**Kick-off: solar-powered weeding robot**

We weed sugar beet under contract and build our own field machines. Blanket spraying wastes product, and hand crews are scarce. We need a driverless, solar-powered robot that straddles the crop, finds weeds with a camera and gives each one a small dose of herbicide. We will build 12 a year.

**Work.** It treats four rows 500 mm apart, a strip 2 m wide, at 0.4 m/s. It must keep up with two weeds a second over the whole strip. Crops stand up to 200 mm high, and nothing may hang in them when the power fails. It carries two products, 15 litres of each, in the supplier's jerrycans (356 x 315 x 170 mm, DIN 45 neck). The products must never mix.

**Ground and weather.** Expect soft soil, clods, rain, mud and days of 30 °C, with short slopes of 15 %. It works through a sunny day without a charging stop.

**Transport.** The trailer takes 2,200 mm across the robot and 1,600 mm of height. A hoist lifts the robot aboard with full cans. Dry mass is to be 130 kg, to spare the soil. Whatever carries the camera must stand a 100 N pull just below it.

**Interfaces.** The electrics are 24 V, as on our other machines. The driven wheels are our stock 4.00-10 size, 450 mm across and 106 mm wide, with four M10 bolts on a 100 mm circle. The wheel track must be adjustable.

**Money.** Aim for 15,000 euros of parts and outside work per robot, and no more than 3,000 euros of tooling for the whole project.

**Making.** Our workshop machines, welds, cuts and assembles. Regional suppliers offer castings, forgings, mouldings, sheet work, printing, extrusions, springs, coatings and circuit boards.

---

**Two metres of strip under one roof**

The strip decides the layout. Fixed nozzles every 40 mm would need 50 places, and two products make that 100 valves. That breaks the budget. A moving arm needs only one valve for each product, so I compare arms.

A delta arm keeps its motors still and moves only light tubes and a small platform. One delta for 2 m would have to be twice as large as one for 1 m, with its shoulders about 2 m above the ground. I take two. Each has 525 mm upper arms and 860 mm rods, and hangs under a roof whose underside is at 1,200 mm. A platform's two nozzles sit 5 mm either side of its middle. If it worked only from the robot's middle to 1,000 mm outboard, one product would miss the last 5 mm at each edge of the strip, and the other a band of 10 mm in the middle. Each platform therefore travels 5 mm past both ends, and each arm then owes one weed a second.

With an upper arm level, its elbow lies 120 + 525 = 645 mm from the pod's axis. The inner elbows therefore cross the robot's middle by 69 mm. I stagger the pods, at y -70 and y 195, and turn one half round. The inner elbows then pass some 900 mm apart, fore and aft.

The roof is also the solar area: two modules of 190 W. I choose 1.6 mm glass. A further 1.6 mm on 1.65 m² would add 6.6 kg to each module.

For the frame I compare welded steel with slotted aluminium profile. It needs about 17 m of bar. Steel tube of 45 x 45 x 2 weighs 2.7 kg/m, or 46 kg; I estimate 29 kg for the profile frame. The slots also let the legs slide to set the track, and twelve frames a year don't pay for a welding jig. The member over the front legs is 90 x 45, the others 45 x 45. Each butt joint has an M8 screw on a long sleeve, and dowels that carry shear. Where a joint must carry bending, a block pinned inside the profile spreads the load into both flanges.

**Driving and steering**

Four steered wheels would need eight motors. I drive the two front wheels, steer by their difference in speed, and let two casters follow.

With full cans I expect 175 kg, or 1,717 N. Soft soil at a tenth of that and a 15 % slope ask 172 + 257 = 429 N, or 48 Nm at each wheel, whose radius is 225 mm. A 180 W motor with a 100:1 planetary gearbox gives 40 Nm steadily and 80 at peak. Its 30 rpm make 0.71 m/s. The wheel's load stays out of the gearbox: a 25 mm axle runs in two 6205 bearings in its own carrier. The motor lies inboard in an 88 mm housing welded to the leg, and an aluminium sleeve leads its heat to the housing wall.

The cans hang only 92 mm ahead of the drive axle, so emptying them hardly changes the casters' load: 294 N x 92 / 1,560 = 17 N.

**A tail that keeps its height**

The rear legs rake back by 7 degrees, which moves their feet 50 mm rearward. A reversed caster tyre reaches forward to y 423, and the left platform's joints reach back to about 400. With straight legs they would collide.

If the swivel followed the rake, half a turn would lift the tail by 2 x 195 x sin 7° = 48 mm. A second bend would cure that, but I set the swivel plumb inside the raked tube instead, in two obliquely bored sleeves. A clod may put twice the tail's weight on one caster: 870 N x 195 mm = 170 Nm. Over a bearing span of 107.5 mm that is 1.6 kN. The 6804 bearing carries 2.3 kN at rest, a factor of only 1.45. A clod also pushes the axle rearward, and 270 N of that uses up the margin, so the push must be worked out before release. The next size, 37 mm across, would leave 1.5 mm of wall on either side of its seat, and needs a flange wider than the 40 mm leg.

**Arms that rise when the power fails**

A 100 W servo gearmotor of 53:1 gives 9.9 Nm steadily and 20 at peak. I estimate 7.9 Nm to hold the worst corner of the working area, 13.7 at peak in a quick move, and 8.7 in the mean square at a move every 0.9 s. Brakes would hold a dead arm down in the crop. A torsion spring at each shoulder lifts it instead, to about 21 degrees below level, where the nozzles are 250 mm up. The price is that the motor works against the spring when it reaches down.

Upper arms are 30 x 20 x 1.5 tube and rods are 10 x 1 tube, all aluminium. Carbon rods would save about 25 g each, which under this budget isn't worth their price. The ball joints must swing about 40 degrees, so I make them: a turned stainless ball between two acetal jaws, which a screw and a wave washer close as they wear.

**Liquids, current and sight**

Each can has its own pump, filters, manifold, and a valve and nozzle on both arms, so the products share no passage. The battery holds 25.6 V x 20 Ah = 512 Wh. On the flat the wheels take about 172 N x 0.4 m/s / 0.6 = 115 W and the control box 50 W. Full sun leaves some 215 W for arms, pumps and losses.

A camera at roof height would need a lens of 80 degrees to see 2 m. At about 2.25 m, 48 degrees will do. That asks for a mast, and the trailer asks it to fold.

Wheel leads run inside the front legs. Dosing hoses follow one upper arm and its rods, with slack loops at the joints. The stop button cuts drives, pumps and valves.

**Making twelve**

Profiles and tubes are sawn and drilled in jigs. Brackets are laser-cut sheet with few bends; the rims of gussets and braces reach 32 mm past the bend line so that they lie on the die. Round parts are turned, and joint parts milled. Drive caps and camera shells are printed nylon, because 24 caps a year don't repay a mould. The pod covers are vacuum formed on a shaped tool, and the two roof profiles, with dowel ports of their own, need a die each. Motors, wheels, bearings, valves and most electronics are bought.

The frame goes together first, with its slot nuts inside. Then come the legs, the pods, the service plate, the control box, the cans, the mast, and the modules last. A pod cover comes off with its arms in place, and a worn ball joint opens with one nut.

**What it meets, and what it doesn't**

- Width: not shown. It is 2,200 mm with nothing to spare, at the drawn track of 2,094. A wider track or any plus tolerance exceeds it, so the cross beams must be shortened and the track narrowed.
- Transport height: met, about 1,440 mm of 1,600 folded.
- Dry mass: missed. My sum is about 145 kg against 130. The 15 kg are half the frame's weight, and I see no cheap way to save them, so before release I ask the buyer: can the soil bear 145 kg, or is a lighter and dearer robot wanted?
- Strip: met. The platforms reach from 5 mm past the robot's middle to 1,005 mm outboard, so both nozzles of a pair cover their whole half. A platform is then at most 515 mm to the side of its pod, and a ball joint leans by asin(515 / 860) = 37 degrees, of the 42 it has.
- Crop of 200 mm: met between weeds, with raised nozzles at 274 mm; to dose they dip to 169 mm. The unpowered rest at about 250 depends on friction, and is to be tested. The drive caps hang at 180 mm, but in the wheels' own lane, 69 mm from the nearest row. Wider leaves touch them, so I ask the buyer how far the plants spread.
- Speed: met, 0.71 m/s against 0.4. Slope, grip, motor heat at 30 °C, and the seals in rain and mud: to be tested. The slope's 48 Nm exceeds the steady 40, so its permitted time has to be calculated.
- Two weeds a second: to be tested; the torque margin is thin.
- A day on sunlight: to be tested, since the arms' mean power is an estimate.
- 15 litres of each product: met, with one supplier's can a side.
- Separate products: missed. They stay apart only as long as each can goes back to its own side, and the two couplings are alike. Before release each side must have a coupling and cap that don't fit the other's and, as both cans have the same neck, a way to keep each cap with its own product. The model still has none of this.
- Mast pull: met by the mast. 100 N x 922 mm is 92 Nm at the pivot, and the mast's worst stress is about 76 MPa, at the cable outlet; it yields at 170. Not shown for the foot: 100 N x 965 mm / 19.5 mm, out to where the beam's edge rounds off, puts 4.9 kN on two slot nuts, and their slot must be checked for it. Each end of the front beam passes on about 50 Nm of twist, which I estimate at 80 MPa on the side rail's holes.
- Hoisting: to be tested. Each eye is rated for 200 kg against 175, but the slots that hold them must be proof-loaded.
- 24 V, stock wheels and adjustable track: met, with a 25.6 V battery, four M10 bolts on 100 mm, and 2,030 to 2,250 mm of track.
- Cost: not costed. Sawn profile, aluminium rods and printed parts serve it, but quotes must still be held against 15,000 euros per robot, and 3,000 for forming tool and dies.

Two weak spots remain. One upper arm moved alone can drive the ball joints to their limit, and arms moved out of step can swing the left platform into its rear leg. The controller keeps each platform inside its working area, but with the power off a hand can still do either. The platforms need a lock against that, which isn't in the model yet. The two working areas overlap at the robot's middle, where the platforms can strike each other, so the controller must also keep them apart. Play in the swivel sleeves may still lift the tail by a millimetre or two in a half turn.

design.py (build123d, millimetres) builds the pieces and their assembly, and ends with product, the parts list, where each made piece names the folder of its shop programs. Its other words: bodies: what moves as one, the first standing still; joins: how the copies of a body hold; joints: a tree, each at 0 in the pose drawn; stops: copies that meet at the end of a range; loops: pins that close a linkage; couples: gears, screws, belts and cables; rolls: how it runs on the floor; springs: their two ends; cables: drawn only; order: each copy with the way it comes from, and how far; show: about six seconds of the product at work; along: threaded on before the wire is fixed; carries: the load of its use; yearly: how many are made in a year; spec: the ratings, loads, sizes and flows of such a product; drives: what moves each axis; tools: tool points with their payload. Part 1 of 5:

FILE: design.py
"""Solar weeding robot: a roof of two solar modules on four legs, a camera mast, and two delta arms that dose single weeds.

x runs across the robot, y to its rear, z up from the ground. The right-hand parts are those at +x.
"""

import math
from collections import defaultdict
from functools import cache, partial

from build123d import *


# Fits and threads
TIGHT, PIN_FIT, SLIP, GLUE_GAP, PRINT_PLAY, TUBE_PLAY = 0.01, 0.02, 0.04, 0.1, 0.4, 0.4
LEAD_IN = 0.5
PITCH = {3: 0.5, 4: 0.7, 5: 0.8, 6: 1, 8: 1.25, 10: 1.5, 12: 1.75}
CLEAR = {3: 3.4, 4: 4.5, 5: 5.5, 6: 6.6, 8: 9, 10: 11}
COUNTERSINK_M5 = 11.2  # ISO 10642
HEAVY_SHEET, LIGHT_SHEET = 6, 2
BEND_RADIUS = {HEAVY_SHEET: 9, LIGHT_SHEET: 2}  # inside
EDGE_BREAK = 0.3  # brushed onto the cut edges of the large sheets and the open ends of the beams
FOAM_T, FOAM_SQUEEZE = 6, 2  # closed cells

# Roof frame: 45 x 45 profile with a 10 mm slot above and below
ROOF_WIDTH, ROOF_LENGTH, ROOF_Z = 2200, 1680, 1200
BEAM, BEAM_WALL, BEAM_CORNER, BEAM_FILLET = 45, 1.6, 3, 0.8
SLOT, SLOT_LIP, SLOT_ROOM, SLOT_DEPTH, CORE_HOLE, CORE_BOSS = 10, 3.5, 20, 11.5, 6.8, 13
CORE_THREAD, KEY_HOLE, KEY_MOUTH, END_CAP = 22, 16.2, 17, 3
LEG_BEAM, LEG_BEAM_FLANGE = 90, 3.2  # the wide profile that ties the front legs together
JOINT_SLEEVE = (16, 27)  # it gives a joint's screw a length to stretch in
DOWEL, DOWEL_SEAT, DOWEL_PORT, DOWEL_BOSS = (6, 20), 10, 5.8, 9  # dowels locate each joint and carry its shear and twist
DOWEL_PORTS = {BEAM: (-17.5,), LEG_BEAM: (-30, 30)}  # across each profile
# The second pin in each end of the leg beam is a diamond pin. Its lands bear up and down, and take the twist; toward the dowel it leaves 0.15 each way
DIAMOND_HEAD, DIAMOND_LAND, DIAMOND_WAIST = 5.9, 1.8, 4.4
# Behind the wall of each butt joint a block is pinned inside the profile. Screw and dowels bear on it, and it leads their load into both flanges:
# 80 Nm of bending, as a caster meets a clod, make 140 MPa in the profile, and 60 Nm of twist at a corner 100 MPa on the wall's holes
BLOCK_T, BLOCK_PIN = 8, (6, 10)
BLOCK_HOLES = (-DOWEL_PORTS[BEAM][0], *DOWEL_PORTS[LEG_BEAM])
BLOCKS = {"Joint block": (40, (-40, 40), BLOCK_HOLES), "Leg beam block": (35, (-40, 40), BLOCK_HOLES),
          "Corner block": (40, (-18, 88), (BLOCK_HOLES[0], 80))}  # height, and its ends and holes from the screw
# The rear beam passes only shear to the rails' ends, and needs no blocks: its sleeves sit on its front wall, and its dowels bear in the boss behind it
REAR_KEY_HOLE, REAR_KEY_MOUTH = 17, 18
ROOF_TOP = ROOF_Z + BEAM
SIDE_X, REAR_Y = (ROOF_WIDTH - BEAM) / 2, (ROOF_LENGTH - BEAM) / 2
FRONT_Y, LEG_Y, BACK_Y = -REAR_Y, -553, 620
BEAM_LENGTH, RAIL_LENGTH = ROOF_WIDTH - 2 * BEAM, BACK_Y - LEG_Y - (BEAM + LEG_BEAM) / 2
RAIL_Y = BACK_Y - (BEAM + RAIL_LENGTH) / 2
# The rail inboard of each rear leg runs unbroken to the rear beam, past both feet of the leg's gusset, and takes the caster's moment.
# A short inner beam joins it to the side rail, and carries the gusset's front foot and the pod's other rail
LONG_RAIL_LENGTH, LONG_RAIL_Y = RAIL_LENGTH + REAR_Y - BACK_Y, RAIL_Y + (REAR_Y - BACK_Y) / 2

# Solar modules
MODULE_WIDTH, MODULE_LENGTH, MODULE_HEIGHT, MODULE_GAP = 1028, 1624, 28, 64
MODULE_X = (MODULE_GAP + MODULE_WIDTH) / 2
# Lightweight modules: thin toughened glass (4 kg/m2) on cells, encapsulant and backsheet (1.7 kg/m2). 1.65 m2 and the junction box make 9.8 kg
MODULE_GLASS, MODULE_BACKING, MODULE_LIP = 1.6, 1.2, 1.5
LAMINATE_T = MODULE_GLASS + MODULE_BACKING
LAMINATE_Z = MODULE_HEIGHT - MODULE_LIP - LAMINATE_T
CLAMP_YS, CLAMP_WIDTH, CLAMP_LIP = (-480, 560), 40, 12
MIDDLE_CLAMP_YS = (CLAMP_YS[0], 770)  # beside the beams that the modules' inner rims lie on
# Each clamp is screwed down solid, and presses on the module's rim through a rubber pad: 700 N, or 350 on a rim that is 0.5 low
CLAMP_PAD, CLAMP_SQUEEZE, CLAMP_T, CLAMP_SPACER = (10, 4), 1, 5, 25
CLAMP_HEIGHT = MODULE_HEIGHT + CLAMP_PAD[1] - CLAMP_SQUEEZE
JUNCTION_Y = 380
EYE_RING, EYE_BAR, EYE_THREAD = 28, 8, 15  # the ring of DIN 580 M8
SLOT_NUTS = {"Slot nut": 20, "Long slot nut": 60}  # lengths; the long one spreads an eye's pull along the slot

# Legs; they slide along the slots of the beams, which sets the track between 2,030 and 2,250
FRONT_LEG_X, FRONT_LEG, FRONT_LEG_WALL = 943, 50, 3
REAR_LEG_X, REAR_LEG, REAR_LEG_WALL = 488, 40, 2
TUBE_CORNER = 1  # inside
LEG_DROP = HEAVY_SHEET + BEND_RADIUS[HEAVY_SHEET]
BRACE_STANDOFF = FRONT_LEG / 2 + HEAVY_SHEET
REAR_LEG_Y = REAR_Y - BRACE_STANDOFF - REAR_LEG / 2
RAKE, RAKE_RADIUS, UPPER_RUN, RAKED_RUN = 7, 200, 385, 398
RAKE_SHIFT = RAKE_RADIUS * (1 - math.cos(math.radians(RAKE))) + RAKED_RUN * math.sin(math.radians(RAKE))
RAKE_DROP = LEG_DROP + UPPER_RUN + RAKE_RADIUS * math.sin(math.radians(RAKE)) + RAKED_RUN * math.cos(math.radians(RAKE))
LEG_END = Pos(0, RAKE_SHIFT, -RAKE_DROP) * Rot(RAKE, 0, 0)
GUSSET_DEPTH, GUSSET_RIM = 395, 38  # the rim reaches 32 past the bend line, so that it lies on a die of 54
GUSSET_BOLTS, BRACE_BOLTS = (-60, -340), (-180, -368)
FRONT_GUSSET_FEET = ((3, FRONT_Y - LEG_Y), (-151, FRONT_Y - LEG_Y))
REAR_GUSSET_FEET = ((-2, BACK_Y - REAR_LEG_Y), (-2, REAR_Y - REAR_LEG_Y))
BRACE_REACH, BRACE_BAR, BRACE_KNEE, BRACE_FEET = 192, 36, -180, (-60, -146, -174)
BRACE_RELIEF = 1  # behind the leg, the web ends this far short of the bend
# A crush tube round each bolt is a fitted dowel through leg and plate. It is shorter than the thinnest stack of the two,
# so that the washers clamp them before they meet its ends
CRUSH_HOLE, CRUSH_SQUEEZE = 12, 0.6
LEG_OUTLET, LEG_OUTLET_D, HOUSING_INLET_D = -100, 16, 25
LEG_PLUG, LEG_PLUG_AT, DRAIN, WHEEL_LEAD = (45, 8), (8, 66), 6, 7.5  # the plug's lead hole lies outboard of the leg's axis and above the axle
LEG_PLUG_SLIT, WHEEL_PLUG = (0.6, 24), (14, 36)  # the motor's slim plug is drawn through the slit, and out of the leg before its grommet goes in

# Wheel drive; its z runs outboard from the middle of the leg
WHEEL_RADIUS, TYRE_WIDTH, WHEEL_PLANE, LUGS = 225, 106, 104, 19
RIM_SEAT, RIM_FLANGE, RIM_WIDTH, RIM_DISC = 254, 275, 76, 3
WHEEL_CIRCLE, WHEEL_PILOT = 100, 66  # four M10 wheel bolts on PCD 100
HOUSING_D, HOUSING_IN, CAP_D, CAP_LENGTH = 88, -80, 90, 44
HOUSING_BORE, HOUSING_WALL, HOUSING_OUT, CARRIER_PILOT, PILOT_DEPTH = 80, 30, 42, 62, 3
WELD_BORE = (78, -38)  # a thicker wall under the leg's weld
WELD_STOCK, GEAR_SEAT = 0.5, 63  # pilots and faces are cut after welding
CAP_SPIGOT, CAP_SCREW_Z, CAP_RING_Z = 23, HOUSING_IN + 6, HOUSING_IN + 17.5
CAP_MOUTH, CAP_RAMP = 82, (HOUSING_IN + 10, HOUSING_IN + 13.5)  # the ring passes the screw holes free, and a ramp of 16 degrees squeezes it
RELEASE_R, RELEASE_HOLE, CAP_WALL = 24.5, 16, 2.5  # the brake's hand release, behind a plug in the cap
CAP_RING, CAP_GROOVE, CAP_INSERT = (75, 3), (75.2, 4), 4  # the ring is squeezed by a fifth
CARRIER_CIRCLE, CARRIER_FLANGE, CARRIER_NOSE, CARRIER_END = 73, 10, 61, 101
AXLE_BEARING, AXLE_BEARING_Z, AXLE_SPACER = (25, 52, 15), 49, 12  # 6205
AXLE_COLLAR, AXLE_START, AXLE_SEAT, SEAL_Z, SEAL_WIDTH = 32, 34, 20, 93, 7
HUB_Z = AXLE_BEARING_Z + 2 * AXLE_BEARING[2] + AXLE_SPACER
HUB_D, HUB_FLANGE, HUB_FACE, HUB_END = 124, 10, 114, 118
HUB_KEY, HUB_KEY_Z, HUB_KEY_TURNS = (6, 22), 104, (0, 180)  # two keys DIN 6885: 67 MPa at 40 Nm
END_PLATE, END_PLATE_T, END_PLATE_CIRCLE = 62, 4, 40
AXLE_THREAD, END_PLATE_THREAD = 16, 8  # depths
WHEEL_GEAR = dict(d=62, length=70, pilot=36, circle=48, screw=5, shaft=16, reach=38, key=(5, 32), key_z=20, motor_d=60, motor=46, socket=9, brake=20, ratio=100)
# A sleeve leads the stator's heat into the housing: 0.3 K/W. At 40 Nm and 0.4 m/s a drive loses 62 W, at top speed 90 W; on a day of 30 C the housing
# then reaches 75 or 95 C, and the winding 95 or 120 C. At 130 C its thermistor makes the wheel drive slow down
HEAT_SLEEVE, HEAT_SLEEVE_NOSE, HEAT_SLEEVE_SLOT, PASTE = 16, (69, 12), 20, 0.3
ENCODER_D, ENCODER_LENGTH, ROTOR_SHAFT, MOTOR_SOCKET = 40, 12, 8, 7

# Casters; their z runs up the swivel from the height of the leg's end. The swivel stands plumb inside the raked leg, so that the tail keeps its height
# as a caster swings: the stem enters ahead of the leg's middle, and ends by its rear wall
SWIVEL_AHEAD = 5
SWIVEL = Rot(-RAKE, 0, 0) * Pos(0, -SWIVEL_AHEAD, 0)  # from the end of the leg
CASTER_RADIUS, CASTER_WIDTH, CASTER_SETBACK, CASTER_RIM, SPOKES = 193, 89, 195, 222, 24  # tyre 3.50-8
FORK_ROOM = 9.5  # beside the tyre, for run-out and mud
CROWN, CROWN_TOP, CROWN_SCREWS, FORK_T = (CASTER_WIDTH + 2 * FORK_ROOM, 30, 48), -17, 12, 6
THIN_BEARING, CASTER_BEARING = (20, 32, 7), (12, 28, 8)  # 6804 and 6001
THIN_SHOULDERS = (23, 27)  # on shaft and in housing
CASTER_COLLAR = 16  # the axle's shoulders and two spacers clamp the inner rings between the cheeks
# The stem turns in a ball bearing under the leg's end, which carries the weight, and in a slim bush at its top
SLEEVE_FLANGE, SLEEVE_PLAY, SWIVEL_TOP, CASTER_HUB = 12, 0.3, 108, 76
SLEEVE_TOPS, SLEEVE_BORE, SLEEVE_RELIEF = (31, 106), 22, 1  # the tops lie this far up the leg; the relief clears the inner ring
SLEEVE_SCREW_ZS, SLEEVE_SCREW_Y, SLEEVE_THREAD = (18, 99), -3, 7  # off the middle, so that the sleeves fit one way round only
BUSH, BUSH_FLANGE, BUSH_MOUTH, BUSH_END_ROOM = (12, 14, 17), (20, 1), 1, 0.5  # ISO 3547
BUSH_Z = SWIVEL_TOP - BUSH_END_ROOM - BUSH[2]
REAR_PLUG, REAR_PLUG_Z = 37, SWIVEL_TOP + 35  # it lies over the stem's nut, under a drain
STEM_NUT, STEM_THREAD, STEM_RELIEF, STEM_COLLAR, STEM_COLLAR_D = 6, 12, (4.6, 2), 3, 16
CROWN_Z = CROWN_TOP - CROWN[2] / 2
CASTER_AXLE_Z = CASTER_RADIUS - ROOF_Z + RAKE_DROP

# Delta arms; a shoulder's x runs along its arm and its y along the shaft, toward the motor
PODS = {"right": (490, -70, 330), "left": (-490, 195, 150)}  # x, y, heading of the first arm
ARM_HIGH, ARM_LOW = 7, 21
POSE = {"right": (ARM_LOW, ARM_HIGH, ARM_LOW), "left": (ARM_HIGH, ARM_LOW, ARM_HIGH)}  # degrees below level
ARM_RANGE = (-3, 80)  # with the three arms working together
# The controller keeps each platform in a box, clear of ground, legs, drive caps and wheels, and within the swing of the ball joints
WORK_ACROSS, WORK_ALONG, WORK_HEIGHT = (-5, 1005), {"right": (-200, 130), "left": (-10, 320)}, (200, 305)  # across, 5 past both ends, as the nozzles sit 5 off the platform's middle
SHOULDER_Z, SHOULDER_R, UPPER_ARM, ROD, PLATFORM_R, ROD_PAIR = ROOF_Z - 68, 120, 525, 860, 60, 96
ARM_TUBE, ARM_START, ARM_OVERHANG, ARM_SCREWS = (30, 20, 1.5), 24, 11, (42, 68)
ROD_D, ROD_WALL, ELBOW_BAR = 10, 1, 12
BALL, BALL_REACH, BALL_THREAD, BALL_SWING = 12, 14, 8, 42
BALL_NECK, BALL_FILLET, BALL_FLAT, STUD_COLLAR, STUD_FLATS, STUD_RELIEF = 4.5, 1, 5.7, (8.5, 3.5), 7, (3.9, 1.5)  # the neck yields at 1.8 Nm
# A rod end is two acetal jaws. They stand on the rod with their heels, and a screw with a wave washer bends them onto the ball with about 12 N, so that they close
# as they wear; the nut sets them again, and frees a worn pair. Past its swing the neck spreads them, and at about 0.5 Nm the ball comes out unharmed
JAW_T, JAW_BACK, JAW_GAP, JAW_BAND, JAW_RELIEF = 8, 9.5, 2, 5, 0.4
ROD_START, JAW_SCREW, JAW_HOLE, JAW_HEEL, JAW_SADDLE, WAVE_WASHER = 12, 17, 3.05, (33, 40), 1, (3.2, 7, 0.5)  # the screw is also the pin that carries the rod's load, so its holes are close
JAW_MOUTH = math.sqrt(BALL**2 - JAW_BAND**2)
BAR_LENGTH = ROD_PAIR - 2 * BALL_REACH
PLATFORM_T, PLATFORM_BAR, PLATFORM_HUB = 10, 12, 44
VALVE_PAIR, VALVE_THREAD, NOZZLE_LENGTH, NOZZLE_BORE = 20, 10, 26, 0.7  # a valve for each of the two liquids
NOZZLE_RING = (6, 2)  # between the valve's end and the nozzle's floor, squeezed by a fifth
NOZZLE_SOCKET = VALVE_THREAD + 0.8 * NOZZLE_RING[1]
HOSE_ARM, DOSING_HOSE, VALVE_LEAD, TIE, ARM_TIES, ROD_TIES, BUNDLE = 3, 4, 2.5, (2.5, 1), (100, 270, 440), (130, 400, 670), (6.8, 3.7)
HOSE_POST, HOSE_POST_AT, POST_TIE, POST_BUNDLE = (ROD_D, 70), 20, 62, (7.6, 5.2)  # beside the pod's inlet; the shoulder's loop hangs from it
KINK_GUARD = 18  # on a valve's hose and lead
BASE_D, BASE_T, BASE_BOLTS, BASE_INLET, BASE_INLET_D = 424, 6, (100, 170), (-160, -24), 24
RAIL_XS = sorted([0, *(x + side * BASE_BOLTS[0] for x, _, _ in PODS.values() for side in (-1, 1))])
LONG_RAIL_X, INNER_RAIL_X = RAIL_XS[-2:]
INNER_BEAM_LENGTH, INNER_BEAM_X = SIDE_X - LONG_RAIL_X - BEAM, (SIDE_X + LONG_RAIL_X) / 2
BASE_DOWEL = 16  # two dowels set each pod on its rails, this far beside their slots
CHEEK_WIDTH, CHEEK_T, CHEEK_GAP, CHEEK_SCREWS, CHEEK_DOWEL = 60, 14, 32, 20, 4
CHEEK_THREAD, CHEEK_DOWEL_DEPTH, CHEEK_COUNTERBORE, CHEEK_LEAD_IN = 12, 8, (8, 4.5), 0.4
CHEEK_SEAT, SENSOR_THREAD, SENSOR_EAR = THIN_BEARING[2] + 0.2, 7, 3  # the deeper seat spares the bearings an end load
CHEEK_BORE = THIN_BEARING[1] + SLIP / 2  # H7: the outer ring slides in
CHEEK_HEIGHT = ROOF_Z - BASE_T - SHOULDER_Z
CHEEK_Y = (CHEEK_GAP + CHEEK_T) / 2
HUB_BOSS, HUB_PIN, HORN, HORN_TURN, HORN_T, SHAFT_END = 36, 5, 45, 120, 10, 27
HUB_WIDTH, HUB_SPIGOT = (side - 2 * ARM_TUBE[2] - TUBE_PLAY for side in ARM_TUBE[:2])
SPIGOT_TOP = (HUB_SPIGOT - TUBE_PLAY) / 2  # its underside lies on the tube's wall
HORN_TIP = (HORN * math.cos(math.radians(HORN_TURN)), -HORN * math.sin(math.radians(HORN_TURN)))
# A torsion spring round each gearbox lifts the arm. At 21 degrees it gives 4.2 Nm, against 3 of weight and payload and 1.2 of drag. It is soft and wound far,
# so that at 80 degrees it gives only 5.5 Nm, with 920 MPa, or 0.53 of the wire's strength
SPRING_D, SPRING_WIRE, SPRING_TURNS, SPRING_PITCH, SPRING_RATE, SPRING_FREE = 62, 4, 10.4, 4.5, 22, -170  # as wound at 21 degrees; Nmm a degree; the arm's angle at which it is slack
ANCHOR, SPRING_SLEEVE, SPRING_HOLE = (8, 25), (52.4, 55, 55), 4.7
SPRING_Y = CHEEK_GAP / 2 + CHEEK_T + 3.5
SPRING_FOOT = (SPRING_D / 2, SPRING_Y + SPRING_TURNS * SPRING_PITCH)
ARM_GEAR = dict(d=52, length=56, pilot=THIN_SHOULDERS[1], circle=44, screw=4, shaft=12, reach=25, key=(4, 20), key_z=14, motor_d=60, motor=40, socket=24, brake=0, ratio=53)
# The arm meets its buffer just past its range, 3 degrees before its tip would meet the frame. The peak torque squeezes the buffer by 0.8,
# which leaves the tip 18 clear, and the whole 3 degrees take up 2 J
BUFFER_R, BUFFER, BUFFER_POST = 198, (25, 15), 32
POST_R, SERVO_AT = 60, (40, 130)
COVER_R, COVER_WALL, COVER_SLOT, COVER_SLOT_R = 226, 2, 40, 96
COVER_TOP, COVER_BOTTOM = ROOF_Z - 2, ROOF_Z - 143
POST_LENGTH = ROOF_Z - BASE_T - COVER_BOTTOM - COVER_WALL

# Cans and cradles
CAN_X, CAN_FRONT, CAN, CAN_BEVEL, CAN_NECK_X = 500, -802, (356, 315, 170), (50, 58), 112
CAN_HOLLOW, CAN_ROUND, SPOUT, CAP_TOP = 46, 34, (29, 34), 21
NIPPLE, COUPLING = (10, 11), (17, 16)  # the two halves of a dry-break coupling
CAN_Z = ROOF_Z - 103
CRADLE_FRONT, CRADLE_FLANGE, CRADLE_KEEL, CRADLE_PLAY = -748, 34, 4, 4  # the floor is creased to a shallow V
CRADLE_LIPS = ((7, 12, 22), (40, 12, 60))  # front and rear: height over the can's underside, distance from the keel, width
CAN_STRAP, CAN_STRAP_Y, CAN_STRAP_X = (25, 1.5), -700, 122  # it holds the can down behind the front lips, through two slots in the floor
CRADLE_HALF = CAN[0] / 2 + CRADLE_PLAY + LIGHT_SHEET
CRADLE_FEET = CRADLE_HALF + 15
CAN_CORNER = (CAN[0] / 2 - CAN_BEVEL[0] - CAN_ROUND * math.tan(math.atan2(CAN_BEVEL[1], CAN_BEVEL[0]) / 2), CAN[2] / 2 - CAN_ROUND)  # the middle of the rounds that it lies on
KEEL_Z = CAN_Z - ROOF_Z - CAN_CORNER[1] - (CAN_ROUND + LIGHT_SHEET / 2 + CAN_CORNER[0] * math.sin(math.radians(CRADLE_KEEL))) / math.cos(math.radians(CRADLE_KEEL))

# Control box; its origin is the middle of its top
BOX, BOX_Y, LID_SKIRT, LID_PLAY = (400, 290, 120), -645, 30, 0.5
LID_TONGUE, LID_TONGUE_X = (48, 12), 100  # two leaves bridge the seam in front; they guide the lid and have no pins
SEAM = 0.4
BOX_FEET_X, HANGER_X, HANGER_WIDTH, HANGER_DROP, HANGER_BOLT = 130, 182, 32, 44, -30
STOP_AT, BREAKER_AT, BREAKER, BREAKER_BODY, BREAKER_SCREWS = (-92, -42), (-12, -32), (96, 50, 14), (56, 26, 45), 38
SOCKET_AT, LAMPS_AT = (102, -44), ((58, -38), (58, -68))
REAR_PORTS = {"left wheel": -142, "left pod": -108, "service": -74, "vent": -40, "plus": 40, "minus": 74, "right pod": 108, "right wheel": 142}
SIDE_PORTS = {"mast": -55, "aerial": -90}
PORT_Z, ANTENNA_X, GLAND_LENGTH = -76, 168, 25
SOCKET_TAIL, SOCKET_NOSE, PLUG_SPIGOT, COAX_NOSE = 12, 10, (11, 8), 15.8
ELBOW_PLUG = (22, 22, 30)  # its diameter, its stand-off from the wall and its rise
GLAND_HOLE, STOP_HOLE, SMALL_HOLE, STANDOFF_HOLE = 16.4, 22.5, 8.4, 7.1  # M16 x 1.5 glands, 22 mm push button
CHASSIS, CHASSIS_DROP, LID_POSTS = (380, 270, 4), 6, (178, 123)
LID_POST = BOX[2] + FOAM_T - FOAM_SQUEEZE - CHASSIS_DROP - CHASSIS[2]
# The box's 50 W pass through chassis and gap pads into its top, and on to a heat sink and the leg beam: about 12 K over the air
GAP_PAD, GAP_PAD_AT = (90, 65, 5), ("Vision computer", "Wheel drive")
HEAT_SINK, HEAT_SINK_AT, HEAT_SINK_FINS = (140, 120, 35), (-105, -45), 12
EAR, EAR_T, BOARD_T, BOARD_LIFT, BOARD_MARGIN, BOARD_RADIUS = 10, 3, 1.6, 8, 5, 3
# Units on the chassis, seen from below: size and place
UNITS = {"Vision computer": ((130, 95, 45), (108, -35)), "Wheel drive": ((100, 70, 28), (-110, 40)), "Contactor": ((60, 40, 50), (-7, 34)),
         "Converter": ((60, 40, 22), (130, 48)), "Receiver": ((70, 45, 22), (60, 105)), "Fuse block": ((90, 36, 32), (-64, 100)),
         "Precharge relay": ((30, 30, 24), (62, 48))}
BOARDS = {"Controller board": ((96, 70), (-25, -45)), "Valve board": ((96, 70), (-132, -45))}
PLUGS = {"Controller board": {"supply": (-32, 27), "coil": (-20, 27), "precharge": (-9, 27), "lamp": (2, 27), "stop": (12, 27), "mirror": (22, 27), "computer": (32, 27),
                              "right": (-28, -27), "wheels": (-13, -27), "valves": (2, -27), "left": (17, -27), "battery": (30, -27), "standby": (-27, -17), "converter": (6, -17)},
         "Valve board": {"right pump": (-25, 27), "right valve 1": (-14, 27), "right valve 2": (-3, 27), "left pump": (8, 27), "left valve 1": (19, 27), "left valve 2": (30, 27),
                         "supply": (-30, -27), "sensor 1": (-8, -27), "sensor 2": (9, -27), "bus": (26, -27)}}
SERVO, CHARGER = (60, 56, 22), (100, 70, 40)

# Service plate with battery and pumps, seen from below
SERVICE, SERVICE_Y, SERVICE_FEET = (400, 420, 5), 55, 190
BATTERY_SOCKETS, BATTERY_PAD, PLUG_LENGTH, FUSE_LENGTH, FILTER_LENGTH = (50, 40), (150, 20), 16, 24, 52
FUSE_HOLDER, FUSE_SPACING = (72, 24, 16), 46
BATTERY, STRAP_YS, STRAP_WIDTH, STRAP_GROOVE, STRAP_FLANGE = (180, 280, 85), (-70, 70), 25, 2, 24
STRAP_FEET = BATTERY[0] / 2 + 16
PUMP_X, PUMP_Y, PUMP_SCREWS, PUMP_PORTS, PUMP_FACE, PUMP_AXIS = 160, -90, (27, 45), 16, -55, 30
CHARGER_AT, MANIFOLDS_AT = (160, 120), ((-180, 110), (-138, 110))
MANIFOLD, MANIFOLD_PORTS, MANIFOLD_SCREWS, GALLERY, PORT_BORE, PORT_DEPTH = (30, 90, 30), (-18, 0, 18), (9, 35), 6.8, 4, 9
GALLERY_LENGTH = MANIFOLD[1] / 2 - MANIFOLD_PORTS[0] + PORT_BORE

# Mast and head; the head's z runs up from the end of its socket
MAST, MAST_WALL, HEAD_SOCKET, MAST_FOLD, MAST_PIN = 25, 2, 60, 88.2, 6
MAST_PAD, MAST_GAP = (16, 4), 3  # a soft pad presses the mast's tail against the lock pin with about 20 N
MAST_WASHER, MAST_DISC = (6.2, 20, 1.5), (6.4, 14, 1.5)  # drawn up to 1.5 kN, the friction washers hold 7 Nm: the mast stays at any angle
MAST_Y = -(ROOF_LENGTH + MAST) / 2 - MAST_GAP
MAST_BOTTOM, LOCK_Z, PIVOT_Z, HEAD_Z = ROOF_Z + 6, ROOF_Z + 23, ROOF_Z + 88, ROOF_Z + 1010
MAST_OUTLET, MAST_OUTLET_D = -21, 14  # below the pivot
FOOT_WIDTH, FOOT_BASE, FOOT_EDGE, FOOT_ROUND, FOOT_SCREW_X = 45, 12, 16, 7, 11
FOOT_SLOT, GUIDE_ZS = MAST + 2 * MAST_WASHER[2], (LOCK_Z + 12, PIVOT_Z - 13)  # four screws take up the mast's side play
EGG, EGG_AT, EGG_TILT, HEAD_WALL = (48, 114), (-53, 96), 24, 2.5
MOUTH_AT, MOUTH_TILT, NECK, NECK_SCREW_Z = (-78, 41), 14, (34, 38), 30
NECK_SLIT, CAMERA_SCREWS, CAMERA_BOSS = (0.6, 45), (10, 30), 4
HEAD_SCREWS = ((-29, -22), (-27, 18), (0, 99))
LEAD_WAY = (18, 21, 150)  # up the neck
WINDOW, WINDOW_Z, CAMERA, CAMERA_Z, AERIAL, AERIAL_Z = (70, 2), -45, (29, 40), -5, (50, 2), 54
# The way of the leads opens squarely into the egg over the camera's lower shelf, and through the aerial's groove: from y, from z, height
LEAD_WINDOWS = ((35, CAMERA_Z + 3, 20), (15, AERIAL_Z - 3, 8))

# Standard parts: head diameter and height; width across flats and height
HEADS = {"ISO4762": {3: (5.5, 3), 4: (7, 4), 5: (8.5, 5), 6: (10, 6), 8: (13, 8)}, "ISO7380": {3: (5.7, 1.65), 4: (7.6, 2.2), 5: (9.5, 2.75), 6: (10.5, 3.3), 8: (14, 4.4)},
         "ISO10642": {5: (11.2, 3.1)}, "ISO4017": {10: (16, 6.4)}, "TAPPING": {2.9: (5.5, 2.4)}}
NUTS = {"ISO10511": {3: (5.5, 4), 4: (7, 5), 5: (8, 6.2), 6: (10, 7), 8: (13, 9.2)}, "ISO4035": {8: (13, 4), 16: (24, 8)}}
WASHERS = {"Washer M4": (4.3, 9, 0.8), "Thick washer M8": (8.4, 21, 4), "Sealing washer M5": (5.3, 10, 1), "Sealing washer M8": (8.4, 14, 1)}

UP, DOWN, RIGHT, LEFT, FORWARD, REARWARD = (0, 0, 1), (0, 0, -1), (1, 0, 0), (-1, 0, 0), (0, -1, 0), (0, 1, 0)
ON_BASE, UNDER_TOP = (Align.CENTER, Align.CENTER, Align.MIN), (Align.CENTER, Align.CENTER, Align.MAX)
HANDS = {"right": 1, "left": -1}


# Sketches and features that many pieces share

def seat(x, y, z, way=UP):
    """A place on a face, with its z pointing out of the work."""
    return Location(Plane((x, y, z), z_dir=way))


def circle_of(count, diameter, start=0):
    return [(diameter / 2 * math.cos(a), diameter / 2 * math.sin(a)) for a in (math.radians(start + 360 * k / count) for k in range(count))]


def corners(x, y):
    return [(x, y), (-x, y), (-x, -y), (x, -y)]


def both_sides(half):
    """A list of (x, y) or (x, y, radius) on the right, followed by its mirror image on the way back."""
    return [*half, *((-p[0], *p[1:]) for p in reversed(half))]


def outline(points):
    """A closed sketch through (x, y) corners; (x, y, radius) rounds that corner."""
    turning = sum(a[0] * b[1] - b[0] * a[1] for a, b in zip(points, [*points[1:], points[0]]))
    with BuildSketch(mode=Mode.PRIVATE) as sketch:
        Polygon(*(p[:2] for p in (points if turning > 0 else points[::-1])), align=None)
        for x, y, radius in (p for p in points if len(p) > 2):
            fillet(sketch.vertices().sort_by_distance((x, y, 0))[0], radius)
    return sketch.sketch


def bent_strip(points, t):
    """The section of a sheet whose middle follows the points."""
    line, radius = [Vector(p) for p in points], BEND_RADIUS[t]
    normals = [(b - a).normalized().rotate(Axis.Z, 90) for a, b in zip(line, line[1:])]
    sides = []
    for side in (1, -1):
        edge = [tuple(line[0] + normals[0] * side * t / 2)[:2]]
        for p, a, b in zip(line[1:], normals, normals[1:]):
            corner = p + (a + b) * (side * t / 2 / (1 + a.dot(b)))
            edge.append((corner.X, corner.Y, radius if a.cross(b).Z * side > 0 else radius + t))
        sides.append([*edge, tuple(line[-1] + normals[-1] * side * t / 2)[:2]])
    return outline(sides[0] + sides[1][::-1])


def half_section(start, outside, inside=(), edge=LEAD_IN):
    """The (r, z) corners of a round piece. outside and inside list (diameter, z where it ends) from z = start; outer corners get a lead-in."""
    def stairs(steps):
        return [p for (d, z), z0 in zip(steps, (start, *(z for _, z in steps))) for p in (Vector(d / 2, z0), Vector(d / 2, z))]

    ring, points = stairs(outside) + stairs(inside or [(0, outside[-1][1])])[::-1], []
    for before, p, after in zip([ring[-1], *ring], ring, [*ring[1:], ring[0]]):
        cut = min(edge, (p - before).length / 3, (after - p).length / 3)
        if cut > 0.15 and p.X > 0 and (p - before).cross(after - p).Z > 0:
            points += [p + (before - p).normalized() * cut, p + (after - p).normalized() * cut]
        else:
            points.append(p)
    return [(p.X, p.Y) for p in points]


def spun(points):
    """Adds the solid that (r, z) corners sweep round the z axis."""
    revolve(Plane.XZ * outline(points), Axis.Z)


def rod(at, d, length, mode=Mode.ADD):
    with Locations(at):
        Cylinder(d / 2, length, align=ON_BASE, mode=mode)


def hexagon(at, flats, height, mode=Mode.ADD):
    extrude(at * outline(circle_of(6, flats / math.cos(math.pi / 6))), height, mode=mode)


def bore(seats, d, depth):
    with Locations(*seats):
        Cylinder(d / 2, depth, align=UNDER_TOP, mode=Mode.SUBTRACT)


def tap(seats, d, depth):
    """Blind threads, with three pitches of drilled hole below them."""
    bore(seats, d, depth)
    bore(seats, round(d - PITCH[d], 1), depth + 3 * PITCH[d])


def countersink(seats, depth):
    with Locations(*seats):
        CounterSinkHole(CLEAR[5] / 2, COUNTERSINK_M5 / 2, depth, 90)


def on_top(points, z):
    return [Pos(x, y, z) for x, y in points]


def keyway(shaft, width, start, end, turn=0):
    """A DIN 6885 hub keyway in a bore along z, `turn` from its +x side."""
    with Locations(Pos(0, 0, start) * Rot(0, 0, turn)):
        Box(keyway_top(shaft, width), width, end - start, align=(Align.MIN, Align.CENTER, Align.MIN), mode=Mode.SUBTRACT)


def key_floor(shaft, width):
    return shaft / 2 - {4: 2.5, 5: 3, 6: 3.5}[width]


def keyway_top(shaft, width):
    return key_floor(shaft, width) + width + 0.3


def key_place(shaft, width, z):
    return Location(Plane((key_floor(shaft, width), 0, z), x_dir=UP, z_dir=RIGHT))


def key_seat(shaft, key, z, turn=0):
    extrude(Rot(0, 0, turn) * key_place(shaft, key[0], z) * slot(*key), key[0], mode=Mode.SUBTRACT)


def slot(width, length):
    with BuildSketch(mode=Mode.PRIVATE) as sketch:
        SlotOverall(length, width)
    return sketch.sketch


def box_tube(width, height, wall, inner_radius):
    with BuildSketch(mode=Mode.PRIVATE) as sketch:
        RectangleRounded(width, height, inner_radius + wall)
        RectangleRounded(width - 2 * wall, height - 2 * wall, inner_radius, mode=Mode.SUBTRACT)
    return sketch.sketch


def plate(width, length, radius):
    return outline([(x, y, radius) for x, y in corners(width / 2, length / 2)])


def break_edges(sheet, t, size):
    """Chamfers a sheet's outline and windows on both faces. A size of 0 leaves them as the laser cuts them."""
    def is_square(edge):
        one, other = (face.normal_at(edge @ 0.5) for face in sheet.faces() if edge in face.edges())
        return abs(one.dot(other)) < 0.5

    if size:
        chamfer([edge for edge in sheet.edges() if abs(edge.length - t) > 0.01 and is_square(edge)], size)


def handed(part, hand):
    return part if hand > 0 else mirror(part, Plane.YZ)


def ear_holes(size):
    return [(side * (size[0] + EAR) / 2, 0) for side in (-1, 1)]


def board_holes(size):
    return corners(size[0] / 2 - BOARD_MARGIN, size[1] / 2 - BOARD_MARGIN)


def spots(at, points):
    """Where the (x, y) points of a part that is placed at `at` lie."""
    return [tuple((at * Pos(x, y)).position)[:2] for x, y in points]


# Roof frame

def beam_section(width=BEAM):
    half, side = BEAM / 2, width / 2 - BEAM_WALL
    inner = half - (LEG_BEAM_FLANGE if width == LEG_BEAM else BEAM_WALL)
    lip, floor, room = half - SLOT_LIP, half - SLOT_DEPTH, SLOT_ROOM / 2
    groove = [(SLOT / 2, half + 1), (SLOT / 2, lip), (room, lip), (room, lip - 3), (SLOT / 2, floor)]
    cell = [(side, inner, BEAM_FILLET), (room + BEAM_WALL, inner), (room + BEAM_WALL, lip - 3.7), (SLOT / 2 + 0.7, floor - BEAM_WALL), (1.2, floor - BEAM_WALL)]
    with BuildSketch(mode=Mode.PRIVATE) as sketch:
        RectangleRounded(width, BEAM, BEAM_CORNER)
        for turn in (0, 180):
            add(outline(both_sides(groove)), rotation=turn, mode=Mode.SUBTRACT)
            add(outline([*cell, *((p[0], -p[1], *p[2:]) for p in reversed(cell))]), rotation=turn, mode=Mode.SUBTRACT)
        Circle(CORE_BOSS / 2)
        Circle(CORE_HOLE / 2, mode=Mode.SUBTRACT)
        with Locations(*((y, 0) for y in DOWEL_PORTS[width])):
            if width == LEG_BEAM:
                Rectangle(BEAM_WALL, BEAM)
            else:
                Rectangle(DOWEL_BOSS / 2, DOWEL_BOSS, align=(Align.MAX, Align.CENTER))
            Circle(DOWEL_BOSS / 2)
            Circle(DOWEL_PORT / 2, mode=Mode.SUBTRACT)
    return sketch.sketch


def end_seats(length, across):
    return [seat(end * length / 2, y, 0, (end, 0, 0)) for end in (-1, 1) for y in across]


def joint_place(width, x, way):
    """On the +y side of a profile, where another one butts on it; its x points to that one's dowel."""
    return Location(Plane((x, width / 2, 0), x_dir=(way, 0, 0), z_dir=REARWARD))


def block_seats(butts):
    return [at * Pos(x, 0) for at, block, _ in butts for x in BLOCKS[block][2]]


CROSS_BEAMS = ((FRONT_Y, BEAM, -1), (LEG_Y, LEG_BEAM, 1), (BACK_Y, BEAM, -1), (REAR_Y, BEAM, 1))  # place, width, and the way that its own y points
# The joints along a profile: place, block, and the width of what butts there
SIDE_RAIL_JOINTS = [(joint_place(BEAM, y, -way), "Corner block" if y in (FRONT_Y, REAR_Y) else "Joint block", width) for y, width, way in CROSS_BEAMS]
RAIL_WAYS = {x: -1 if x > 0 else 1 for x in RAIL_XS}  # the way to each rail's dowel: those on the right lie upside down
REAR_RAIL_XS = (-LONG_RAIL_X, 0, LONG_RAIL_X)
LEG_BEAM_JOINTS = [(joint_place(LEG_BEAM, x, way), "Leg beam block", BEAM) for x, way in RAIL_WAYS.items()]
INNER_BEAM_JOINTS = [(joint_place(BEAM, INNER_BEAM_X - INNER_RAIL_X, 1), "Joint block", BEAM)]
LONG_RAIL_JOINTS = [(joint_place(BEAM, BACK_Y - LONG_RAIL_Y, 1), "Joint block", BEAM)]
INNER_RAIL_DOWELS, LONG_RAIL_DOWELS = ([seat(PODS[side][1] - middle, BASE_DOWEL, hand * BEAM / 2, (0, 0, hand)) for side, hand in HANDS.items()] for middle in (RAIL_Y, LONG_RAIL_Y))
REAR_BEAM_MOUTHS = [seat(x, BEAM / 2, 0, REARWARD) for x in REAR_RAIL_XS]
REAR_BEAM_DOWELS = [seat(x + RAIL_WAYS[x] * BLOCK_HOLES[0], -BEAM / 2, 0, FORWARD) for x in REAR_RAIL_XS]
EYE_HOLE = Pos(BACK_Y - LONG_RAIL_Y, 0, BEAM / 2)


def profile(length, butts=(), dowels=(), width=BEAM, tapped_ends=True, edge_break=0):
    """A length of profile along x. At each joint another one butts on its +y side, and sleeve and screw go in through the -y side."""
    with BuildPart() as beam:
        extrude(Plane.YZ * beam_section(width), length / 2, both=True)
        if edge_break:
            ends = beam.edges().group_by(Axis.X)
            chamfer([e for e in ends[0] + ends[-1] if abs(e.center().Y) > width / 2 - 1 or abs(e.center().Z) > BEAM / 2 - 1], edge_break)
        if tapped_ends:
            bore(end_seats(length, [0]), 8, CORE_THREAD)
            bore(end_seats(length, DOWEL_PORTS[width]), DOWEL[0] - PIN_FIT, DOWEL_SEAT)
        for at, _, _ in butts:
            with Locations(seat(at.position.X, -width / 2, 0, FORWARD)):
                CounterSinkHole(KEY_HOLE / 2, KEY_MOUTH / 2, width - 2 * BEAM_WALL, 90)
            bore([at], CLEAR[8], BEAM_WALL)
        if butts or dowels:
            bore([*block_seats(butts), *dowels], DOWEL[0], 2 * BEAM_WALL)
    return beam.part


def make_side_rail():
    return profile(ROOF_LENGTH - 2 * END_CAP, SIDE_RAIL_JOINTS, tapped_ends=False)


def make_end_beam():
    return profile(BEAM_LENGTH, edge_break=EDGE_BREAK)


def make_rear_beam():
    """An end beam with seats for the sleeves and dowels of three rails."""
    with BuildPart() as beam:
        add(make_end_beam())
        with Locations(*REAR_BEAM_MOUTHS):
            CounterSinkHole(REAR_KEY_HOLE / 2, REAR_KEY_MOUTH / 2, BEAM - BEAM_WALL, 90)
        bore(REAR_BEAM_MOUTHS, CLEAR[8], BEAM)
        bore(REAR_BEAM_DOWELS, DOWEL[0], DOWEL_SEAT)
    return beam.part


def make_leg_beam():
    return profile(BEAM_LENGTH, LEG_BEAM_JOINTS, width=LEG_BEAM, edge_break=EDGE_BREAK)


def make_inner_beam():
    return profile(INNER_BEAM_LENGTH, INNER_BEAM_JOINTS)


def make_inner_rail():
    return profile(RAIL_LENGTH, dowels=INNER_RAIL_DOWELS)


def make_long_rail():
    return profile(LONG_RAIL_LENGTH, LONG_RAIL_JOINTS, LONG_RAIL_DOWELS)


def make_middle_rail():
    """The tip of the rear lifting eye stands in its hole, so that a sling can't pull the eye along the slot."""
    with BuildPart() as rail:
        add(profile(LONG_RAIL_LENGTH))
        bore([EYE_HOLE], CLEAR[8], BEAM)
    return rail.part


def make_block(name):
    """It hangs from z = 0, the face that lies against the profile's wall."""
    height, (near, far), holes = BLOCKS[name]
    with BuildPart() as block:
        extrude(Pos((near + far) / 2, 0) * plate(far - near, height, 3), -BLOCK_T)
        bore([Pos()], CLEAR[8], BLOCK_T)
        bore([Pos(x, 0) for x in holes], DOWEL[0], BLOCK_T)
    return block.part


JOINT_SLEEVE_TURNED = half_section(0, [JOINT_SLEEVE], [(CLEAR[8], JOINT_SLEEVE[1])], 0)


def make_joint_sleeve():
    with BuildPart() as sleeve:
        spun(JOINT_SLEEVE_TURNED)
    return sleeve.part


CLAMP_SPACER_TURNED = half_section(0, [(CLAMP_SPACER, CLAMP_HEIGHT)], [(CLEAR[8], CLAMP_HEIGHT)], 0)


def make_clamp_spacer():
    with BuildPart() as spacer:
        spun(CLAMP_SPACER_TURNED)
    return spacer.part

def make_middle_clamp():
    """It stands on a spacer in the gap, and reaches over the rims of both modules."""
    with BuildPart() as clamp:
        extrude(plate(MODULE_GAP + 2 * CLAMP_LIP, CLAMP_WIDTH, 3), HEAVY_SHEET)
        bore([Pos(0, 0, HEAVY_SHEET)], CLEAR[8], HEAVY_SHEET)
    return clamp.part


# Legs; their origin is on the leg's axis, at the underside of the roof

def leg_bolt_seats(size):
    return [seat(size / 2, 0, z, RIGHT) for z in GUSSET_BOLTS] + [seat(0, -size / 2, z, FORWARD) for z in BRACE_BOLTS]


def crush_tube_turned(size):
    """From the bare face of the leg, through it and through the plate."""
    return half_section(CRUSH_SQUEEZE / 2 - size - HEAVY_SHEET, [(CRUSH_HOLE - SLIP, -CRUSH_SQUEEZE / 2)], [(CLEAR[8], -CRUSH_SQUEEZE / 2)], 0)


def make_crush_tube(size):
    with BuildPart() as tube:
        spun(crush_tube_turned(size))
    return tube.part


def make_front_leg():
    axle = WHEEL_RADIUS - ROOF_Z
    with BuildPart() as leg:
        extrude(Plane.XY.offset(-LEG_DROP) * box_tube(FRONT_LEG, FRONT_LEG, FRONT_LEG_WALL, TUBE_CORNER), axle + LEG_DROP + HOUSING_D / 2 - 7)
        bore([seat(FRONT_LEG / 2, 0, axle, RIGHT)], HOUSING_D, FRONT_LEG)
        bore(leg_bolt_seats(FRONT_LEG), CRUSH_HOLE, FRONT_LEG)
        bore([seat(0, -FRONT_LEG / 2, LEG_OUTLET, FORWARD)], LEG_OUTLET_D, FRONT_LEG_WALL)
        bore([seat(0, FRONT_LEG / 2, axle + LEG_PLUG_AT[1] + LEG_PLUG[1] + DRAIN / 2, REARWARD)], DRAIN, FRONT_LEG_WALL)
    return leg.part


def make_leg_plug():
    """It keeps the water that runs down inside the leg out of the drive."""
    with BuildPart() as plug:
        extrude(plate(LEG_PLUG[0], LEG_PLUG[0], TUBE_CORNER + 0.5), LEG_PLUG[1])
        bore([Pos(LEG_PLUG_AT[0], 0, LEG_PLUG[1])], WHEEL_LEAD, LEG_PLUG[1])
        with Locations((LEG_PLUG_AT[0], 0)):
            Box(*LEG_PLUG_SLIT, LEG_PLUG[1], align=ON_BASE, mode=Mode.SUBTRACT)
    return plug.part


REAR_DRAIN = LEG_END * seat(0, -REAR_LEG / 2, REAR_PLUG_Z + LEG_PLUG[1] + DRAIN / 2, FORWARD)


def make_rear_leg():
    with BuildPart() as leg:
        with BuildLine(Plane.YZ) as path:
            upper = Line((0, -LEG_DROP), (0, -LEG_DROP - UPPER_RUN))
            knee = JernArc(upper @ 1, upper % 1, RAKE_RADIUS, RAKE)
            Line(knee @ 1, knee @ 1 + (knee % 1) * RAKED_RUN)
        sweep(Plane.XY.offset(-LEG_DROP) * box_tube(REAR_LEG, REAR_LEG, REAR_LEG_WALL, TUBE_CORNER), path.line)
        bore(leg_bolt_seats(REAR_LEG), CRUSH_HOLE, REAR_LEG)
        bore([LEG_END * seat(REAR_LEG / 2, SLEEVE_SCREW_Y, z, RIGHT) for z in SLEEVE_SCREW_ZS], CLEAR[4], REAR_LEG)
        bore([REAR_DRAIN], DRAIN, REAR_LEG_WALL)
    return leg.part


def make_rear_leg_plug():
    """It keeps the water that runs down inside the leg out of the swivel."""
    with BuildPart() as plug:
        extrude(plate(REAR_PLUG, REAR_PLUG, TUBE_CORNER + 0.5), LEG_PLUG[1])
    return plug.part


def gusset(leg, web, window, flange, feet, edge_break):
    """A web on the outer side of a leg, with a flange that is bent inboard under the beams. The web's first and last corners end the bend."""
    t, face, flat = HEAVY_SHEET, leg / 2, leg / 2 - BEND_RADIUS[HEAVY_SHEET]
    with BuildPart() as sheet:
        with BuildSketch(Plane.YZ.offset(face)):
            add(outline(web))
            add(outline(window), mode=Mode.SUBTRACT)
        extrude(amount=t)
        bend = bent_strip([(face + t / 2, -LEG_DROP - t), (face + t / 2, -t / 2), (flat - t, -t / 2)], t)
        extrude(Plane.XZ.offset(-web[0][0]) * bend, web[0][0] - web[-1][0])
        extrude(outline([(flat, web[0][0]), *flange, (flat, web[-1][0])]), -t)
        break_edges(sheet, t, edge_break)
        bore([seat(face + t, 0, z, RIGHT) for z in GUSSET_BOLTS], CRUSH_HOLE, t)
        bore(on_top(feet, 0), CLEAR[8], t)
    return sheet.part


def make_front_gusset(hand=1, edge_break=EDGE_BREAK):
    rear, front, reach = FRONT_LEG / 2 + 2, FRONT_Y - LEG_Y - 20, -212
    web = [(rear, -LEG_DROP), (rear, -GUSSET_DEPTH, 4), (-61, -GUSSET_DEPTH, 4), (reach, -GUSSET_RIM, 4), (front, -GUSSET_RIM, 4), (front, -LEG_DROP)]
    window = [(-170, -GUSSET_RIM, 5), (-41, -GUSSET_RIM, 5), (-41, -345, 5)]
    flange = [(-12, rear, 6), (-12, front + 40, 6), (-169, front + 40, 6), (-169, front, 6)]
    return handed(gusset(FRONT_LEG, web, window, flange, FRONT_GUSSET_FEET, edge_break), hand)


def make_rear_gusset(hand=1, edge_break=EDGE_BREAK):
    edge, rear, front = REAR_LEG / 2 + 2, REAR_Y - REAR_LEG_Y + 18, BACK_Y - REAR_LEG_Y - 18
    web = [(rear, -LEG_DROP), (rear, -GUSSET_RIM, 4), (edge, -GUSSET_RIM, 4), (edge, -GUSSET_DEPTH, 4), (-45, -GUSSET_DEPTH, 4), (-132, -GUSSET_RIM, 4), (front, -GUSSET_RIM, 4), (front, -LEG_DROP)]
    window = [(-86, -GUSSET_RIM, 5), (-31, -GUSSET_RIM, 5), (-31, -260, 5)]
    return handed(gusset(REAR_LEG, web, window, [(-20, rear, 6), (-20, front, 6)], REAR_GUSSET_FEET, edge_break), hand)


def make_knee_brace(hand=1, edge_break=EDGE_BREAK):
    """It reaches inboard from the back of a leg; its foot is bent under a beam, whose slot is the x axis."""
    t, post, bar, edge = HEAVY_SHEET, BRACE_BAR - BRACE_REACH, BRACE_KNEE + 15, -FRONT_LEG / 2 - 3
    with BuildPart() as brace:
        with BuildSketch(Plane.XZ.offset(-BRACE_STANDOFF)):
            top = [(18, -LEG_DROP - BRACE_RELIEF, 4), (edge, -LEG_DROP - BRACE_RELIEF), (edge, -LEG_DROP), (-BRACE_REACH, -LEG_DROP)]
            add(outline([*top, (-BRACE_REACH, BRACE_KNEE, 20), (-46, -GUSSET_DEPTH, 4), (18, -GUSSET_DEPTH, 4)]))
            add(outline([(edge, bar, 5), (post, bar, 12), (post, -GUSSET_RIM, 5), (edge, -GUSSET_RIM, 5)]), mode=Mode.SUBTRACT)
            add(outline([(-140, bar - 29, 8), (edge, bar - 29, 5), (edge, -360, 5)]), mode=Mode.SUBTRACT)
        extrude(amount=t)
        web = BRACE_STANDOFF - t / 2
        extrude(Plane.YZ.offset(-BRACE_REACH) * bent_strip([(web, -LEG_DROP - t), (web, -t / 2), (-18, -t / 2)], t), BRACE_REACH + edge)
        break_edges(brace, t, edge_break)
        bore([seat(0, BRACE_STANDOFF, z, REARWARD) for z in BRACE_BOLTS], CRUSH_HOLE, t)
        bore([Pos(x, 0, 0) for x in BRACE_FEET], CLEAR[8], t)
    return handed(brace.part, hand)


# Wheel drive

GEAR_SCREWS = circle_of(4, WHEEL_GEAR["circle"])
CARRIER_SCREWS = circle_of(4, CARRIER_CIRCLE, 45)
END_PLATE_SCREWS = circle_of(4, END_PLATE_CIRCLE, 45)
CAP_SCREWS = [seat(x, y, CAP_SCREW_Z, (x, y, 0)) for x, y in circle_of(3, HOUSING_D, 30)]
CAP_INSERTS = [at * Pos(0, 0, (CAP_MOUTH - HOUSING_D - PRINT_PLAY) / 2 - 0.1) for at in CAP_SCREWS]
HOUSING_INLET = seat(0, HOUSING_D / 2, 0, REARWARD)  # the motor's lead goes up into the leg
CARRIER_TURNED = half_section(HOUSING_OUT - PILOT_DEPTH + 0.5, [(CARRIER_PILOT - SLIP, HOUSING_OUT), (HOUSING_D, HOUSING_OUT + CARRIER_FLANGE), (CARRIER_NOSE, CARRIER_END)],
                              [(AXLE_BEARING[1] - TIGHT, AXLE_BEARING_Z + AXLE_BEARING[2]), (46, HUB_Z - AXLE_BEARING[2]), (AXLE_BEARING[1] - TIGHT, CARRIER_END)])
AXLE_END, AXLE_SOCKET = HUB_END - 0.5, HOUSING_WALL + WHEEL_GEAR["reach"] + 5
AXLE_KEYWAY_END = HOUSING_WALL + WHEEL_GEAR["key_z"] + WHEEL_GEAR["key"][1] / 2 + 1
KEYWAY_RUNOUT, KEYWAY_RUNOUT_Z = 6, AXLE_KEYWAY_END + 1  # the blind keyway ends in a cross hole, which takes the chips and lies under the spacer
AXLE_TURNED = half_section(AXLE_START, [(AXLE_COLLAR, AXLE_BEARING_Z), (AXLE_BEARING[0] + TIGHT, HUB_Z - 0.5), (AXLE_SEAT - SLIP / 2, AXLE_END)], [(WHEEL_GEAR["shaft"], AXLE_SOCKET), (0, AXLE_END)])
HUB_TURNED = half_section(HUB_Z, [(AXLE_COLLAR, HUB_FACE - HUB_FLANGE), (HUB_D, HUB_FACE), (WHEEL_PILOT - 0.2, HUB_END)], [(AXLE_SEAT, HUB_END)])
AXLE_SPACER_TURNED = half_section(0, [(AXLE_COLLAR, AXLE_SPACER)], [(AXLE_BEARING[0] + 0.2, AXLE_SPACER)])


def housing_turned():
    """As it goes to the welder, with stock on the faces and pilots of its end wall. The lead-ins are turned deep enough to remain."""
    s, cut, out, mouth = WELD_STOCK, LEAD_IN + 2 * WELD_STOCK, HOUSING_D / 2, CAP_MOUTH / 2
    end, step, floor, carrier, gear = HOUSING_OUT + s, HOUSING_OUT - PILOT_DEPTH + s, HOUSING_WALL - s, CARRIER_PILOT / 2 - s, WHEEL_GEAR["pilot"] / 2 - s
    outside = [(out - LEAD_IN, HOUSING_IN), (out, HOUSING_IN + LEAD_IN), (out, HOUSING_OUT - LEAD_IN), (out - LEAD_IN - s, end)]
    wall = [(carrier + cut, end), (carrier, end - cut), (carrier, step), (gear + cut, step), (gear, step - cut), (gear, floor + cut), (gear + cut, floor)]
    bores = [(WELD_BORE[0] / 2, floor), (WELD_BORE[0] / 2, WELD_BORE[1] + 1), (HOUSING_BORE / 2, WELD_BORE[1]), (HOUSING_BORE / 2, CAP_RAMP[1]), (mouth, CAP_RAMP[0])]
    return [*outside, *wall, *bores, (mouth, HOUSING_IN + LEAD_IN), (mouth + LEAD_IN, HOUSING_IN)]


def make_drive_housing():
    with BuildPart() as housing:
        spun(housing_turned())
        bore([Pos(0, 0, HOUSING_OUT + WELD_STOCK)], HOUSING_D, WELD_STOCK)
        bore([Pos(0, 0, HOUSING_OUT)], CARRIER_PILOT, PILOT_DEPTH)
        bore([Pos(0, 0, HOUSING_OUT)], WHEEL_GEAR["pilot"], HOUSING_OUT - HOUSING_WALL)
        bore([Pos(0, 0, HOUSING_WALL)], GEAR_SEAT, WELD_STOCK)
        countersink(on_top(GEAR_SCREWS, HOUSING_OUT - PILOT_DEPTH), HOUSING_OUT - HOUSING_WALL)
        bore(on_top(CARRIER_SCREWS, HOUSING_OUT), 6, HOUSING_OUT - HOUSING_WALL + WELD_STOCK)
        bore(CAP_SCREWS, CLEAR[3], 6)
        bore([HOUSING_INLET], HOUSING_INLET_D, 8)
    return housing.part


def make_bearing_carrier():
    with BuildPart() as carrier:
        spun(CARRIER_TURNED)
        bore(on_top(CARRIER_SCREWS, HOUSING_OUT + CARRIER_FLANGE), CLEAR[6], CARRIER_FLANGE)
    return carrier.part


def make_drive_axle():
    with BuildPart() as axle:
        spun(AXLE_TURNED)
        keyway(WHEEL_GEAR["shaft"], WHEEL_GEAR["key"][0], AXLE_START, AXLE_KEYWAY_END)
        bore([seat(AXLE_COLLAR / 2, 0, KEYWAY_RUNOUT_Z, RIGHT)], KEYWAY_RUNOUT, AXLE_COLLAR / 2)
        for turn in HUB_KEY_TURNS:
            key_seat(AXLE_SEAT, HUB_KEY, HUB_KEY_Z, turn)
        tap([Pos(0, 0, AXLE_END)], 8, AXLE_THREAD)
    return axle.part


def make_axle_spacer():
    with BuildPart() as spacer:
        spun(AXLE_SPACER_TURNED)
    return spacer.part


def make_wheel_hub():
    with BuildPart() as hub:
        spun(HUB_TURNED)
        for turn in HUB_KEY_TURNS:
            keyway(AXLE_SEAT, HUB_KEY[0], HUB_Z, HUB_END, turn)
        bore(on_top(circle_of(4, WHEEL_CIRCLE), HUB_FACE), 10, HUB_FLANGE)
        tap(on_top(END_PLATE_SCREWS, HUB_END), 4, END_PLATE_THREAD)
    return hub.part


def make_end_plate():
    with BuildPart() as disc:
        rod(Pos(), END_PLATE, END_PLATE_T)
        bore([Pos(0, 0, END_PLATE_T)], CLEAR[8], END_PLATE_T)
        bore(on_top(END_PLATE_SCREWS, END_PLATE_T), CLEAR[4], END_PLATE_T)
    return disc.part


HEAT_SLEEVE_TOP = HOUSING_WALL - WHEEL_GEAR["length"] - 0.5
HEAT_SLEEVE_TURNED = half_section(-HEAT_SLEEVE - HEAT_SLEEVE_NOSE[1], [(HEAT_SLEEVE_NOSE[0], -HEAT_SLEEVE), (HOUSING_BORE - 2 * PASTE, 0)], [(WHEEL_GEAR["motor_d"] + GLUE_GAP, 0)])


def lead_slot():
    """The way of the motor's socket and leads, on its +y side."""
    return outline(both_sides([(HEAT_SLEEVE_SLOT / 2, 0), (HEAT_SLEEVE_SLOT / 2, HOUSING_BORE)]))


def make_heat_sleeve():
    """It hangs from z = 0, and its nose reaches into the cap."""
    with BuildPart() as sleeve:
        spun(HEAT_SLEEVE_TURNED)
        extrude(lead_slot(), HOUSING_BORE, both=True, mode=Mode.SUBTRACT)
    return sleeve.part


RELEASE_SEAT = seat(0, -RELEASE_R, HOUSING_IN - CAP_LENGTH, DOWN)


def make_drive_cap():
    end, tip, spigot, room = HOUSING_IN - CAP_LENGTH, HOUSING_IN + CAP_SPIGOT, (HOUSING_BORE - PRINT_PLAY) / 2, 35
    floor, near, far = CAP_GROOVE[0] / 2, CAP_RING_Z - CAP_GROOVE[1] / 2, CAP_RING_Z + CAP_GROOVE[1] / 2
    neck = [((CAP_MOUTH - PRINT_PLAY) / 2, HOUSING_IN), ((CAP_MOUTH - PRINT_PLAY) / 2, CAP_RAMP[0] - 0.5), (spigot, CAP_RAMP[1] - 0.5)]
    groove = [(spigot, near), (floor, near), (floor, far), (spigot, far)]
    with BuildPart() as cap:
        spun([(0, end), (CAP_D / 2, end, 5), (CAP_D / 2, HOUSING_IN), *neck, *groove, (spigot, tip - 1), (spigot - 1, tip), (room, tip),
              (room, HOUSING_IN - 3), (CAP_D / 2 - 3, HOUSING_IN - 10), (CAP_D / 2 - 3, end + CAP_WALL, 2), (0, end + CAP_WALL)])
        for at in CAP_SCREWS:
            rod(at * Pos(0, 0, -12), 9, 6)
        bore([at * Pos(0, 0, 1) for at in CAP_INSERTS], CAP_INSERT, CAP_INSERT + 2.5)
        bore([RELEASE_SEAT], RELEASE_HOLE, CAP_WALL)
    return cap.part


# Casters

SLEEVE_SIDE = REAR_LEG - 2 * REAR_LEG_WALL - SLEEVE_PLAY
SLEEVE_SEATS = [seat(side * SLEEVE_SIDE / 2, SLEEVE_SCREW_Y, 0, (side, 0, 0)) for side in (-1, 1)]
